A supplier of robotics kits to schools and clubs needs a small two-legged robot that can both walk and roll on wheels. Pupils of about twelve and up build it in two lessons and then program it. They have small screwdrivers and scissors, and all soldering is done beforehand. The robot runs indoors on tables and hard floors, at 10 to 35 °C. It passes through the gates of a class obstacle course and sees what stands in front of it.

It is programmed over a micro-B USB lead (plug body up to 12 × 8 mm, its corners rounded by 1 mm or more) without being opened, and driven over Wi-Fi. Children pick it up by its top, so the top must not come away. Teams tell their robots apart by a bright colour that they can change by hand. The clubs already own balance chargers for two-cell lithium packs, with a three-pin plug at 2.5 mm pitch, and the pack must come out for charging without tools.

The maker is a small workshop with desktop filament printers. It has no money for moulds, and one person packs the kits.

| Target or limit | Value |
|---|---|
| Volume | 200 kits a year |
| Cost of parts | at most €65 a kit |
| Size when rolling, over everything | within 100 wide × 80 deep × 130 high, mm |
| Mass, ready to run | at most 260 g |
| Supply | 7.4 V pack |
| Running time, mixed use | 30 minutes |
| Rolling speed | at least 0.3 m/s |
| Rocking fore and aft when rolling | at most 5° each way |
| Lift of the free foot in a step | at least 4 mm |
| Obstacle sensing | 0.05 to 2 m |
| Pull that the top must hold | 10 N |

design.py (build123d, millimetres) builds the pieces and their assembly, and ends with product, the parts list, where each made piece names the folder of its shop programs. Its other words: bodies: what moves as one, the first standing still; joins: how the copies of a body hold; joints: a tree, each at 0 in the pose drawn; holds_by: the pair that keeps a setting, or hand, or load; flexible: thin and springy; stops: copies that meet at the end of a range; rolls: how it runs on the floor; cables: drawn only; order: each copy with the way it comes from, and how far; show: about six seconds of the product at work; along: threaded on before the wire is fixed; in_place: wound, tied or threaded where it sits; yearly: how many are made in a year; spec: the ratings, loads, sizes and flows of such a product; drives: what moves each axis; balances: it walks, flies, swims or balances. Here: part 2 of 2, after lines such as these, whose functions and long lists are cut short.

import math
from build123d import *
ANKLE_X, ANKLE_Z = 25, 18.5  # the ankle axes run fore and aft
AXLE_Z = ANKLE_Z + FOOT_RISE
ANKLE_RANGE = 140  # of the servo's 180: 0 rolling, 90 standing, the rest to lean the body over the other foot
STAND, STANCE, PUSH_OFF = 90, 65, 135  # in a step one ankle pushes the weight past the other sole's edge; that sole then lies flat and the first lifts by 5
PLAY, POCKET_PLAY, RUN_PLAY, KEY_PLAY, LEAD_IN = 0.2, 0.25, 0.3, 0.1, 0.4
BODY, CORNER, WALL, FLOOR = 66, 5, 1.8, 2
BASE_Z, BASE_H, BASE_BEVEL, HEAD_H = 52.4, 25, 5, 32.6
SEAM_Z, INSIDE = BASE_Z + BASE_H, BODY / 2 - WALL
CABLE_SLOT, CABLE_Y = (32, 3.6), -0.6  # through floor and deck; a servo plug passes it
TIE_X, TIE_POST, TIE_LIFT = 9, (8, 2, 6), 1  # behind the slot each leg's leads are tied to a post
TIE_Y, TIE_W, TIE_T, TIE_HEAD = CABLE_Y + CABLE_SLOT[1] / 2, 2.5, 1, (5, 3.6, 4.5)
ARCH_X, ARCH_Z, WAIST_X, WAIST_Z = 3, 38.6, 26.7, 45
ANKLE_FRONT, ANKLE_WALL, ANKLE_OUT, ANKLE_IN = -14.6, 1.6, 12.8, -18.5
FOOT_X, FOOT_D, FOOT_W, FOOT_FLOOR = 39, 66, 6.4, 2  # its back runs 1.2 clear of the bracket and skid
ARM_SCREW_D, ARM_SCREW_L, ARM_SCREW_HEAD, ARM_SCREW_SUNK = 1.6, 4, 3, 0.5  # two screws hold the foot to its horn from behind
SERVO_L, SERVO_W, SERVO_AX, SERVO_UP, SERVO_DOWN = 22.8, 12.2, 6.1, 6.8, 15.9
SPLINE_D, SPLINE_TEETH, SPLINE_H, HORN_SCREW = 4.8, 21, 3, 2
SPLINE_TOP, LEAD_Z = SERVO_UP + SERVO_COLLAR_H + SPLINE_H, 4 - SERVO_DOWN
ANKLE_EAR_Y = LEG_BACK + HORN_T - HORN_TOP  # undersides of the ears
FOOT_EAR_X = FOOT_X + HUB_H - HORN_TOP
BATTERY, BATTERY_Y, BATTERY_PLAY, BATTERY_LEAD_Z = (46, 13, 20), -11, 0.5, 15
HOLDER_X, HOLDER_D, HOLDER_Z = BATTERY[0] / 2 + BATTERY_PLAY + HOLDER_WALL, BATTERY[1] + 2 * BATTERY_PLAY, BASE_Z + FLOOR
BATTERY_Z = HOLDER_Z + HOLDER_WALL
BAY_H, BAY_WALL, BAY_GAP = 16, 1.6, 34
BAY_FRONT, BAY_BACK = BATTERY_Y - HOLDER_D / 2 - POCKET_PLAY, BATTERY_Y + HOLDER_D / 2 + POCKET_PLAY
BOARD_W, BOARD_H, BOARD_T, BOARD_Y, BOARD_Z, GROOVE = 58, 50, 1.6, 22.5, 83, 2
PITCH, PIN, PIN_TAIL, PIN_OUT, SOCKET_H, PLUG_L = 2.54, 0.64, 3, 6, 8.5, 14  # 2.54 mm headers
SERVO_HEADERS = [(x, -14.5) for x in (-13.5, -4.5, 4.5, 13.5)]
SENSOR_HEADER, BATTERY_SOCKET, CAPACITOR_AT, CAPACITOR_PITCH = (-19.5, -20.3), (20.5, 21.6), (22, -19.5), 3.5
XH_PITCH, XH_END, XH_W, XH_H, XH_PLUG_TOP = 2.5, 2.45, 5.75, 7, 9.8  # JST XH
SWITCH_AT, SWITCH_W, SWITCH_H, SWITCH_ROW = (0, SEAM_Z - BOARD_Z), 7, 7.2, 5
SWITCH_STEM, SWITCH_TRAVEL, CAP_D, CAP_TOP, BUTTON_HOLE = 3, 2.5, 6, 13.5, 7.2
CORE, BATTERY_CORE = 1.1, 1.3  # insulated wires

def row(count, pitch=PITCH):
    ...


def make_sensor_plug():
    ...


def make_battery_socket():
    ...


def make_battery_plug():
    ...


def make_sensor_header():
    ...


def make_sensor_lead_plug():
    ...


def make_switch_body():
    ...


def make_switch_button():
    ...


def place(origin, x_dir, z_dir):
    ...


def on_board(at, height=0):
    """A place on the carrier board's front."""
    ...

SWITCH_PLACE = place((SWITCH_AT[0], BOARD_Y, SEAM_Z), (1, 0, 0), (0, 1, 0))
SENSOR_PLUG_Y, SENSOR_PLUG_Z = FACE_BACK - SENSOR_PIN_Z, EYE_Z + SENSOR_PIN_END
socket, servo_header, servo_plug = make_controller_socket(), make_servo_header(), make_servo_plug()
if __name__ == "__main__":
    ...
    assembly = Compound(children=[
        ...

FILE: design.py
        *[on_board(at, PITCH) * servo_plug for at in SERVO_HEADERS],  # Servo plug
        on_board(SENSOR_HEADER) * make_sensor_header(),  # Sensor header-1
        on_board(SENSOR_HEADER) * make_sensor_lead_plug(),  # Sensor lead plug-1
        place((0, SENSOR_PLUG_Y, SENSOR_PLUG_Z), (1, 0, 0), (0, 0, -1)) * make_sensor_plug(),  # Sensor plug-1
        on_board(BATTERY_SOCKET) * make_battery_socket(),  # Battery socket-1
        on_board(BATTERY_SOCKET) * make_battery_plug(),  # Battery plug-1
        SWITCH_PLACE * make_switch_body(),  # Switch body-1
        SWITCH_PLACE * make_switch_button(),  # Switch button-1
    ])


def copies(name, *numbers):
    return [f"{name}-{n}" for n in numbers]


def lead(colours, d, way):
    """One cable for each core of a flat lead. way: body, point, heading, and the step from core to core."""
    return [{"d": d, "finish": colour + " plastic", "through": [[body, [p + k * a for p, a in zip(at, across)], list(heading)] for body, at, heading, across in way]}
            for k, colour in zip(row(len(colours), 1), colours)]


def leg_leads(s, ankle):
    """Both servo leads of one leg: along the channel behind the bracket's front wall, in a loop through the arch, past the tie and to their plugs."""
    step, plug_y = CORE + 0.05, BOARD_Y - BOARD_T - PITCH - PLUG_L
    channel_y, mouth = ANKLE_FRONT + ANKLE_WALL + 2, ANKLE_X + ANKLE_IN
    exit_x, exit_y, foot_x = ANKLE_X + SERVO_AX, ANKLE_EAR_Y + LEAD_Z, FOOT_EAR_X + LEAD_Z
    tied_y, plug_z = TIE_Y - CORE / 2, BOARD_Z + SERVO_HEADERS[0][1]

    def to_plug(x, tied_x):
        return [("body", (tied_x - 2.5, CABLE_Y, WAIST_Z - 2), (0.3, 0, 1), (step, 0, 0)),
                ("body", (tied_x, tied_y, BASE_Z), (0, 0, 1), (step, 0, 0)),
                ("body", (tied_x, tied_y, BASE_Z + FLOOR + TIE_LIFT + TIE_W), (0, 0, 1), (step, 0, 0)),
                ("body", ((3 * x + tied_x) / 4, tied_y, plug_z - 4), ((x - tied_x) / 10, 0, 1), (2.1, 0, 0)),
                ("body", (x, plug_y, plug_z), (0, 1, 0), (PITCH, 0, 0)),
                ("body", (x, plug_y + 2, plug_z), (0, 1, 0), (PITCH, 0, 0))]

    # each lead has about 50 mm free between bracket and deck; the ankle's full swing takes up some 40
    ankle_way = [(ankle, (exit_x - 1.5, exit_y, ANKLE_Z), (1, 0, 0), (0, 0, step)),
                 (ankle, (exit_x + 0.3, exit_y, ANKLE_Z), (1, 0, 0), (0, 0, step)),
                 (ankle, (exit_x + 4.1, exit_y - 3.8, ANKLE_Z), (0, -1, 0), (0, 0, step)),
                 (ankle, (exit_x + 0.3, exit_y - 7.6, ANKLE_Z), (-1, 0, 0), (0, 0, step)),
                 (ankle, (mouth + 1, channel_y, ANKLE_Z - 4), (-1, 0, 0), (0, step, 0)),
                 (ankle, (1.8, channel_y + 6, ANKLE_Z - 4), (0, 1, 0), (step, 0, 0)),
                 (ankle, (1.8, CABLE_Y + 3, ANKLE_Z + 1), (0, 0, 1), (step, 0, 0)),
                 (ankle, (1.8, CABLE_Y - 1, ANKLE_Z + 10), (0, -0.3, 1), (step, 0, 0)),
                 *to_plug(SERVO_HEADERS[2][0], TIE_X - 1.5 * step)]
    foot_way = [(ankle, (foot_x, 1.5 - SERVO_AX, AXLE_Z), (0, -1, 0), (0, 0, -step)),
                (ankle, (foot_x, -SERVO_AX - 0.2, AXLE_Z), (0, -1, 0), (0, 0, -step)),
                (ankle, (foot_x, channel_y, AXLE_Z - 4.7), (0, 0, -1), (0, step, 0)),
                (ankle, (foot_x, channel_y, ANKLE_Z + 6.5), (0, 0, -1), (0, step, 0)),
                (ankle, (foot_x - 4, channel_y, ANKLE_Z + 2.5), (-1, 0, 0), (0, step, 0)),
                (ankle, (mouth + 1, channel_y, ANKLE_Z + 2.5), (-1, 0, 0), (0, step, 0)),
                (ankle, (3.4, channel_y, ANKLE_Z + 6.6), (0, 0, 1), (0, step, 0)),
                (ankle, (4, channel_y + 2.5, ANKLE_Z + 11.5), (0.2, 0.8, 0.6), (0.8, 0.5, -0.7)),
                (ankle, (6.5, CABLE_Y + 3.5, ANKLE_Z + 11.5), (0, 1, 0), (step, 0, 0)),
                ("body", (6.5, CABLE_Y + 7.5, ANKLE_Z + 15.5), (0, 0, 1), (step, 0, 0)),
                *to_plug(SERVO_HEADERS[3][0], TIE_X + 1.5 * step)]
    sided = lambda v: (s * v[0], *v[1:])
    return [cable for way in (ankle_way, foot_way) for cable in lead(("orange", "red", "brown")[::-s], CORE, [(body, *map(sided, rest)) for body, *rest in way])]


def sensor_lead():
    """Four cores, from the sensor's pins round the battery's right end to a keyed plug on the carrier board; their loop lets the face plate out."""
    step, end_z = CORE + 0.05, BOARD_Z + SENSOR_HEADER[1]
    start_z, end_y, side_x = SENSOR_PLUG_Z - PLUG_L, BOARD_Y - BOARD_T - XH_PLUG_TOP, -HOLDER_X - POCKET_PLAY - BAY_WALL - 0.9
    near, far = BAY_FRONT - BAY_WALL - 1.4, 1.2 - INSIDE
    return lead(("red", "yellow", "green", "black"), CORE, [
        ("body", (0, SENSOR_PLUG_Y, start_z + 2), (0, 0, -1), (PITCH, 0, 0)),
        ("body", (0, SENSOR_PLUG_Y, start_z), (0, 0, -1), (PITCH, 0, 0)),
        ("body", (10, near, end_z), (1, 0, 0), (0, 0, step)),
        ("body", (10 + (near - far) / 2, (near + far) / 2, end_z), (0, -1, 0), (0, 0, step)),
        ("body", (10, far, end_z), (-1, 0, 0), (0, 0, step)),
        ("body", (side_x + 8, far, end_z), (-1, 0, 0), (0, 0, step)),
        ("body", (side_x, far + 8, end_z), (0, 1, 0), (0, 0, step)),
        ("body", (side_x, BAY_BACK + 1, end_z), (0, 1, 0), (0, 0, step)),
        ("body", (SENSOR_HEADER[0], end_y, end_z), (0, 1, 0), (-XH_PITCH, 0, 0)),
        ("body", (SENSOR_HEADER[0], end_y + 2, end_z), (0, 1, 0), (-XH_PITCH, 0, 0))])


def battery_lead():
    """Minus, the tap between the cells, and plus, up to the plug under the lid; the same plug goes into the balance charger."""
    step, start_z, end_z = BATTERY_CORE + 0.05, BATTERY_Z + BATTERY_LEAD_Z, BOARD_Z + BATTERY_SOCKET[1]
    end_y, side_x = BOARD_Y - BOARD_T - XH_PLUG_TOP, BATTERY[0] / 2 + 4.5
    return lead(("black", "white", "red"), BATTERY_CORE, [
        ("body", (BATTERY[0] / 2, BATTERY_Y, start_z), (1, 0, 0), (0, 0, step)),
        ("body", (side_x, BATTERY_Y + 4.5, start_z), (0, 1, 0), (0, 0, step)),
        ("body", (side_x - 1, BATTERY_Y + 12, start_z + 7.5), (0, 0, 1), (0, -step, 0)),
        ("body", (BATTERY_SOCKET[0], end_y - 6, end_z - 6), (0, 0, 1), (XH_PITCH, 0, 0)),
        ("body", (BATTERY_SOCKET[0], end_y, end_z), (0, 1, 0), (XH_PITCH, 0, 0)),
        ("body", (BATTERY_SOCKET[0], end_y + 2, end_z), (0, 1, 0), (XH_PITCH, 0, 0))])


def leg_steps(n, s, bracket):
    """An ankle is built aside, the foot servo first. Its own servo is then run to its rolling pulse, so that the spline meets the horn within half a tooth.
    The horn is laid in the back plate's open pocket, and the ankle is pushed into it and screwed fast."""
    return [{"group": f"ankle {n}", "steps": [
                {"put": [bracket]},
                {"put": [f"Foot servo case-{n}", f"Foot servo output-{n}"], "from": [-s, 0, 0], "travel": 50},
                {"put": copies("Tapping screw", 2 * n + 1, 2 * n + 2), "from": [-s, 0, 0], "travel": 35},
                {"put": [f"Ankle servo case-{n}", f"Ankle servo output-{n}"], "from": [0, 1, 0], "travel": 35},
                {"put": [f"Tapping screw-{n}"], "from": [0, 1, 0], "travel": 25}]},
            {"put": [f"Ankle horn-{n}"], "from": [0, -1, 0], "travel": 10},
            {"put": [f"@ankle {n}"], "from": [0, -1, 0], "travel": 15},
            {"put": [f"Ankle horn screw-{n}"], "from": [0, 1, 0], "travel": 15}]


def foot_steps(n, s):
    return [{"group": f"foot {n}", "steps": [
                {"put": [f"Foot-{n}"]},
                {"put": [f"Tyre-{n}"], "from": [s, 0, 0], "travel": 10},
                {"put": [f"Foot horn-{n}"], "from": [s, 0, 0], "travel": 10},
                {"put": copies("Horn arm screw", 2 * n - 1, 2 * n), "from": [-s, 0, 0], "travel": 10}]},
            {"put": [f"@foot {n}"], "from": [s, 0, 0], "travel": 15},
            {"put": [f"Foot horn screw-{n}"], "from": [s, 0, 0], "travel": 12}]


ANKLE_SERVO = "hobby servo micro 13 g, metal gears, 180 deg, 0.18 N m, 4.8 to 6 V, 0.8 A"
FOOT_SERVO = "hobby servo micro 13 g, metal gears, turns on and on, 0.18 N m, 4.8 to 6 V, 0.8 A"
SENSOR = "ultrasonic distance sensor module HC-SR04, 5 V 15 mA"
SWITCH = "PCB latching push switch 7 x 7, self-locking, round cap"
OUTPUT_THREAD = [{"male": False, "d": HORN_SCREW, "pitch": 0.4, "from": [0, 0, SPLINE_TOP], "to": [0, 0, SPLINE_TOP - SPLINE_H - 1]}]
ARM_SCREW_THREAD = [{"male": True, "d": ARM_SCREW_D, "pitch": -0.5, "from": [0, 0, -1], "to": [0, 0, -ARM_SCREW_L]}]
LEGS = (("left", 1, 1, "Left ankle-1"), ("right", 2, -1, "Right ankle-1"))
BOARD_PARTS = [*copies("Controller socket", 1, 2), "Converter-1", *copies("Servo header", 1, 2, 3, 4), "Sensor header-1", "Battery socket-1"]

product = {
    "name": "Walking and rolling biped robot",
    "yearly": 200,
    "balances": True,  # it walks, and stands on one foot by leaning over it; it has no balance control
    "pieces": {
        **{name: {"folder": name.lower().replace(" ", "_"), "material": "PLA", "finish": "white plastic"}
           for name in ("Base", "Head", "Lid", "Legs", "Leg back plate", "Left ankle", "Right ankle", "Foot", "Battery holder")},
        "Band": {"folder": "band", "material": "PLA", "finish": "#e8683a plastic"},
        "Face plate": {"folder": "face_plate", "material": "PLA", "finish": "#e8683a plastic"},
        "Carrier board": {"folder": "carrier_board", "material": "FR4", "finish": "green plastic"},
        "Tyre": {"bought": "O-ring 61 x 4, NBR 70, stretched to a bore of 63", "material": "rubber NBR", "finish": "black rubber", "grams": 3.2},
        "Ankle servo case": {"bought": ANKLE_SERVO, "material": "PC", "finish": "#16245a plastic", "grams": 12.7},
        "Ankle servo output": {"bought": ANKLE_SERVO, "material": "brass", "finish": "brass", "grams": 0.7, "threads": OUTPUT_THREAD},
        "Foot servo case": {"bought": FOOT_SERVO, "material": "PC", "finish": "#16245a plastic", "grams": 12.7},
        "Foot servo output": {"bought": FOOT_SERVO, "material": "brass", "finish": "brass", "grams": 0.7, "threads": OUTPUT_THREAD},
        "Ankle horn": {"bought": "horn with one arm, for the 21-tooth micro spline", "material": "acetal (POM)", "finish": "#e9e7dc plastic", "grams": 0.3},
        "Foot horn": {"bought": "horn with two arms, for the 21-tooth micro spline", "material": "acetal (POM)", "finish": "#e9e7dc plastic", "grams": 0.4},
        # The horn screws are set with a drop of thread lock that plastics bear
        "Ankle horn screw": {"bought": "ISO7045 M2x8"},
        "Foot horn screw": {"bought": "ISO7045 M2x4"},
        "Horn arm screw": {"bought": "countersunk thread-forming screw for plastics 1.6 x 4, cross recess, flat end", "material": "steel", "finish": "zinc steel", "grams": 0.07, "threads": ARM_SCREW_THREAD},
        "Tapping screw": {"bought": "TAPPING 2x8"},
        "Back plate screw": {"bought": "TAPPING 2x10"},
        "Cable tie": {"bought": "nylon tie strap with ratchet head, 2.5 wide and 100 long, 80 N", "material": "PA6", "finish": "white plastic", "grams": 0.15, "flexible": True},
        "Battery pad": {"bought": "self-adhesive foam pad 30 x 8 x 3", "material": "foam", "finish": "black rubber", "grams": 0.1},
        "Sensor board": {"bought": SENSOR, "material": "FR4", "finish": "#1c4fa0 plastic", "grams": 4.3},
        "Sensor can": {"bought": SENSOR, "material": "aluminium", "finish": "aluminium", "grams": 2},
        "Sensor mesh": {"bought": SENSOR, "material": "steel", "finish": "black paint", "grams": 0.1},
        "Battery": {"bought": "lithium polymer battery pack 2S, 7.4 V 360 mAh 25C, with JST XH lead", "material": "pouch cells in shrink sleeve", "finish": "#3a3d45 plastic", "grams": 22},
        "Controller": {"bought": "Wi-Fi controller module D1 mini (ESP8266), 5 V 0.2 A, with pin headers", "material": "FR4", "finish": "#1c4fa0 plastic", "grams": 4.5},
        "Controller socket": {"bought": "socket strip with 8 contacts at 2.54 mm, 8.5 high, 3 A", "material": "PBT-GF30", "finish": "black plastic", "grams": 0.34},
        "Converter": {"bought": "step-down converter module Recom RPM5.0-6.0, 4 to 15 V in, 5 V 6 A out", "material": "FR4", "finish": "nickel", "grams": 1.1},
        "Servo header": {"bought": "servo pin strip with 3 pins at 2.54 mm, 3 A", "material": "PBT-GF30", "finish": "yellow plastic", "grams": 0.18},
        "Sensor header": {"bought": "JST XH socket B4B-XH-A, 3 A", "material": "PA6", "finish": "white plastic", "grams": 0.4},
        "Sensor lead plug": {"bought": "JST XH plug XHP-4, 3 A", "material": "PA6", "finish": "white plastic", "grams": 0.4},
        "Servo plug": {"bought": "crimp plug 1x3, 2.54 mm pitch, 3 A", "material": "PA6", "finish": "black plastic", "grams": 0.4},
        "Sensor plug": {"bought": "crimp plug 1x4, 2.54 mm pitch, 3 A", "material": "PA6", "finish": "black plastic", "grams": 0.5},
        "Battery socket": {"bought": "JST XH socket B3B-XH-A, 3 A", "material": "PA6", "finish": "white plastic", "grams": 0.3},
        "Battery plug": {"bought": "JST XH plug XHP-3, 3 A", "material": "PA6", "finish": "white plastic", "grams": 0.3},
        "Switch body": {"bought": SWITCH, "material": "PA6", "finish": "black plastic", "grams": 0.62},
        "Switch button": {"bought": SWITCH, "material": "acetal (POM)", "finish": "red plastic", "grams": 0.2},
    },
    "bodies": {
        "body": ["Base-1"],
        **{f"{side} ankle": [bracket, f"Ankle servo case-{n}", f"Foot servo case-{n}", *copies("Tapping screw", n, 2 * n + 1, 2 * n + 2)] for side, n, s, bracket in LEGS},
        **{f"{side} foot": [f"{name}-{n}" for name in ("Foot", "Tyre", "Foot horn", "Foot servo output", "Foot horn screw")] + copies("Horn arm screw", 2 * n - 1, 2 * n) for side, n, s, bracket in LEGS},
        "button": ["Switch button-1"],
    },
    "joins": [
        ["Head-1", "Base-1", "snap"], ["Lid-1", "Head-1", "snap"], ["Battery pad-1", "Battery-1", "glue"],
        *[[f"Cable tie-{n}", "Base-1", "tie"] for n in (1, 2)],
        *[[part, "Carrier board-1", "solder"] for part in BOARD_PARTS + ["Switch body-1"]],
        *[["Controller-1", f"Controller socket-{n}", "press"] for n in (1, 2)],
        *[[f"Servo plug-{n}", f"Servo header-{n}", "press"] for n in (1, 2, 3, 4)],
        ["Sensor lead plug-1", "Sensor header-1", "press"], ["Sensor plug-1", "Sensor board-1", "press"], ["Battery plug-1", "Battery socket-1", "press"],
    ],
    "joints": [
        # Only one ankle at a time goes past 120 degrees: there the feet come close to each other.
        *[{"name": f"{side} ankle", "type": "hinge", "on": "body", "moves": f"{side} ankle", "at": [s * ANKLE_X, ANKLE_EAR_Y, ANKLE_Z], "axis": [0, s, 0], "range": [0, ANKLE_RANGE]} for side, n, s, bracket in LEGS],
        *[{"name": f"{side} foot", "type": "hinge", "on": f"{side} ankle", "moves": f"{side} foot", "at": [s * FOOT_X, 0, AXLE_Z], "axis": [1, 0, 0]} for side, n, s, bracket in LEGS],
        # The switch's own spring and latch hold its button in or out
        {"name": "power button", "type": "slide", "on": "body", "moves": "button", "at": [SWITCH_AT[0], BOARD_Y + SWITCH_H, SEAM_Z], "axis": [0, -1, 0], "range": [0, SWITCH_TRAVEL], "holds_by": ["Switch body-1", "Switch button-1"]},
    ],
    # Rolling, the weight lays each lug on its leg; the ankle's zero is trimmed there, so that the servo doesn't push.
    "stops": [{"joint": f"{side} ankle", "at": 0, "between": [bracket, "Legs-1"]} for side, n, s, bracket in LEGS],
    # The servos stall at 0.18 N m and bear a third of that steadily.
    "drives": [
        *[{"joint": f"{side} ankle", "by": [f"Ankle servo case-{n}", f"Ankle servo output-{n}"], "rated": 0.06, "peak": 0.18, "speed": 600} for side, n, s, bracket in LEGS],
        *[{"joint": f"{side} foot", "by": [f"Foot servo case-{n}", f"Foot servo output-{n}"], "rated": 0.06, "peak": 0.18, "speed": 600} for side, n, s, bracket in LEGS],
    ],
    "rolls": {"along": [0, -1, 0], "wheels": [["left foot", "Tyre-1"], ["right foot", "Tyre-2"]]},
    # Rails: 7.4 V, 3 A at most, from the battery by its lead and J1, through fuse F1 and transistor Q1 to the converter.
    #   U1 watches both cells and opens the minus lead by Q2 and Q3 when one is flat or the rail is shorted.
    #   The push switch turns Q1 on and off; it is the stop, and cuts all drives. Let out, its second pole wakes U1 after a pack change or a trip.
    #   To charge, the lid comes off, J1 is unplugged and the pack is lifted out by its holder.
    #   5 V, 6 A from the converter: four servos at 0.8 A stalled, sensor 15 mA, controller 0.2 A. 3.3 V is made on the controller.
    #   Each servo's lead has a resettable fuse of 1.1 A (F2 to F5), the sensor's one of 0.2 A (F6).
    #   The controller is fed through a diode, so that USB can't drive the servos.
    # Each servo has its driver inside (the ankles a potentiometer too) and a three-core lead with the plug that it is sold with; all four go on with brown toward -x:
    #   right foot J2 from pin D7, right ankle J3 from D2, left ankle J4 from D1, left foot J5 from D0.
    # The sensor has four cores to the keyed J6: trigger from D5, echo through a divider to D6. A0 watches the battery's voltage.
    "cables": [*leg_leads(1, "left ankle"), *leg_leads(-1, "right ankle"), *sensor_lead(), *battery_lead()],
    "order": [
        {"put": ["Legs-1"]},
        {"group": "ankles", "steps": [{"put": ["Leg back plate-1"]}, *[step for side, n, s, bracket in LEGS for step in leg_steps(n, s, bracket)]]},
        {"put": ["@ankles"], "from": [0, 1, 0], "travel": 60},
        {"put": copies("Back plate screw", 1, 2), "from": [0, 1, 0], "travel": 15},
        {"put": ["Base-1"], "from": [0, 0, 1], "travel": 10},
        {"put": copies("Tapping screw", 7, 8, 9, 10), "from": [0, 0, 1], "travel": 45},
        {"put": copies("Cable tie", 1, 2), "in_place": "tied"},  # while the base is empty
        {"group": "electronics", "steps": [
            {"put": ["Carrier board-1"]},
            {"put": BOARD_PARTS, "from": [0, -1, 0], "travel": 10},
            {"put": ["Switch body-1", "Switch button-1"], "from": [0, 1, 0], "travel": 10},
            {"put": ["Controller-1"], "from": [0, -1, 0], "travel": 15},
            {"put": [*copies("Servo plug", 1, 2, 3, 4), "Sensor lead plug-1"], "from": [0, -1, 0], "travel": 20}]},
        {"put": ["@electronics"], "from": [0, 0, 1], "travel": 40},
        {"put": ["Head-1"], "from": [0, 0, 1], "travel": 35},
        {"group": "face", "steps": [
            {"put": ["Face plate-1"]},
            {"put": ["Sensor board-1", *copies("Sensor can", 1, 2), *copies("Sensor mesh", 1, 2)], "from": [0, 1, 0], "travel": 15},
            {"put": ["Sensor plug-1"], "from": [0, 0, -1], "travel": 10}]},
        {"put": ["@face"], "from": [0, 0, 1], "travel": 45},
        {"group": "pack", "steps": [{"put": ["Battery-1"]}, {"put": ["Battery pad-1"], "from": [0, 0, 1], "travel": 10}]},
        {"group": "battery", "steps": [{"put": ["Battery holder-1"]}, {"put": ["@pack"], "from": [0, -1, 0], "travel": 20}]},
        {"put": ["@battery"], "from": [0, 0, 1], "travel": 60},
        {"put": ["Battery plug-1"], "path": [[0, -10, 0], [0, 0, 15]]},
        {"put": ["Band-1"], "from": [0, 0, 1], "travel": 10},
        {"put": ["Lid-1"], "from": [0, 0, 1], "travel": 25},
        *foot_steps(1, 1), *foot_steps(2, -1),
    ],
    "show": [
        {"move": {"power button": SWITCH_TRAVEL}, "seconds": 0.2},
        {"move": {"power button": 1.5, "roll": 110}, "seconds": 1.2},
        {"move": {"left ankle": STAND, "right ankle": STAND}, "seconds": 0.9},
        {"move": {"left ankle": STANCE, "right ankle": PUSH_OFF}, "seconds": 0.5},
        {"move": {"roll": 135}, "seconds": 0.4},
        {"move": {"left ankle": PUSH_OFF, "right ankle": STANCE}, "seconds": 0.8},
        {"move": {"roll": 160}, "seconds": 0.4},
        {"move": {"left ankle": STAND, "right ankle": STAND}, "seconds": 0.4},
        {"move": {"left ankle": 0, "right ankle": 0}, "seconds": 0.8},
        {"move": {"roll": 0}, "seconds": 1.3},
    ],
    "spec": {"size": [91, 72, 117], "grams": 230, "volts": 7.4, "run_hours": 0.5,
             "loads": [{"joint": f"{side} ankle", "newton_metres": 0.18} for side, n, s, bracket in LEGS]},
}
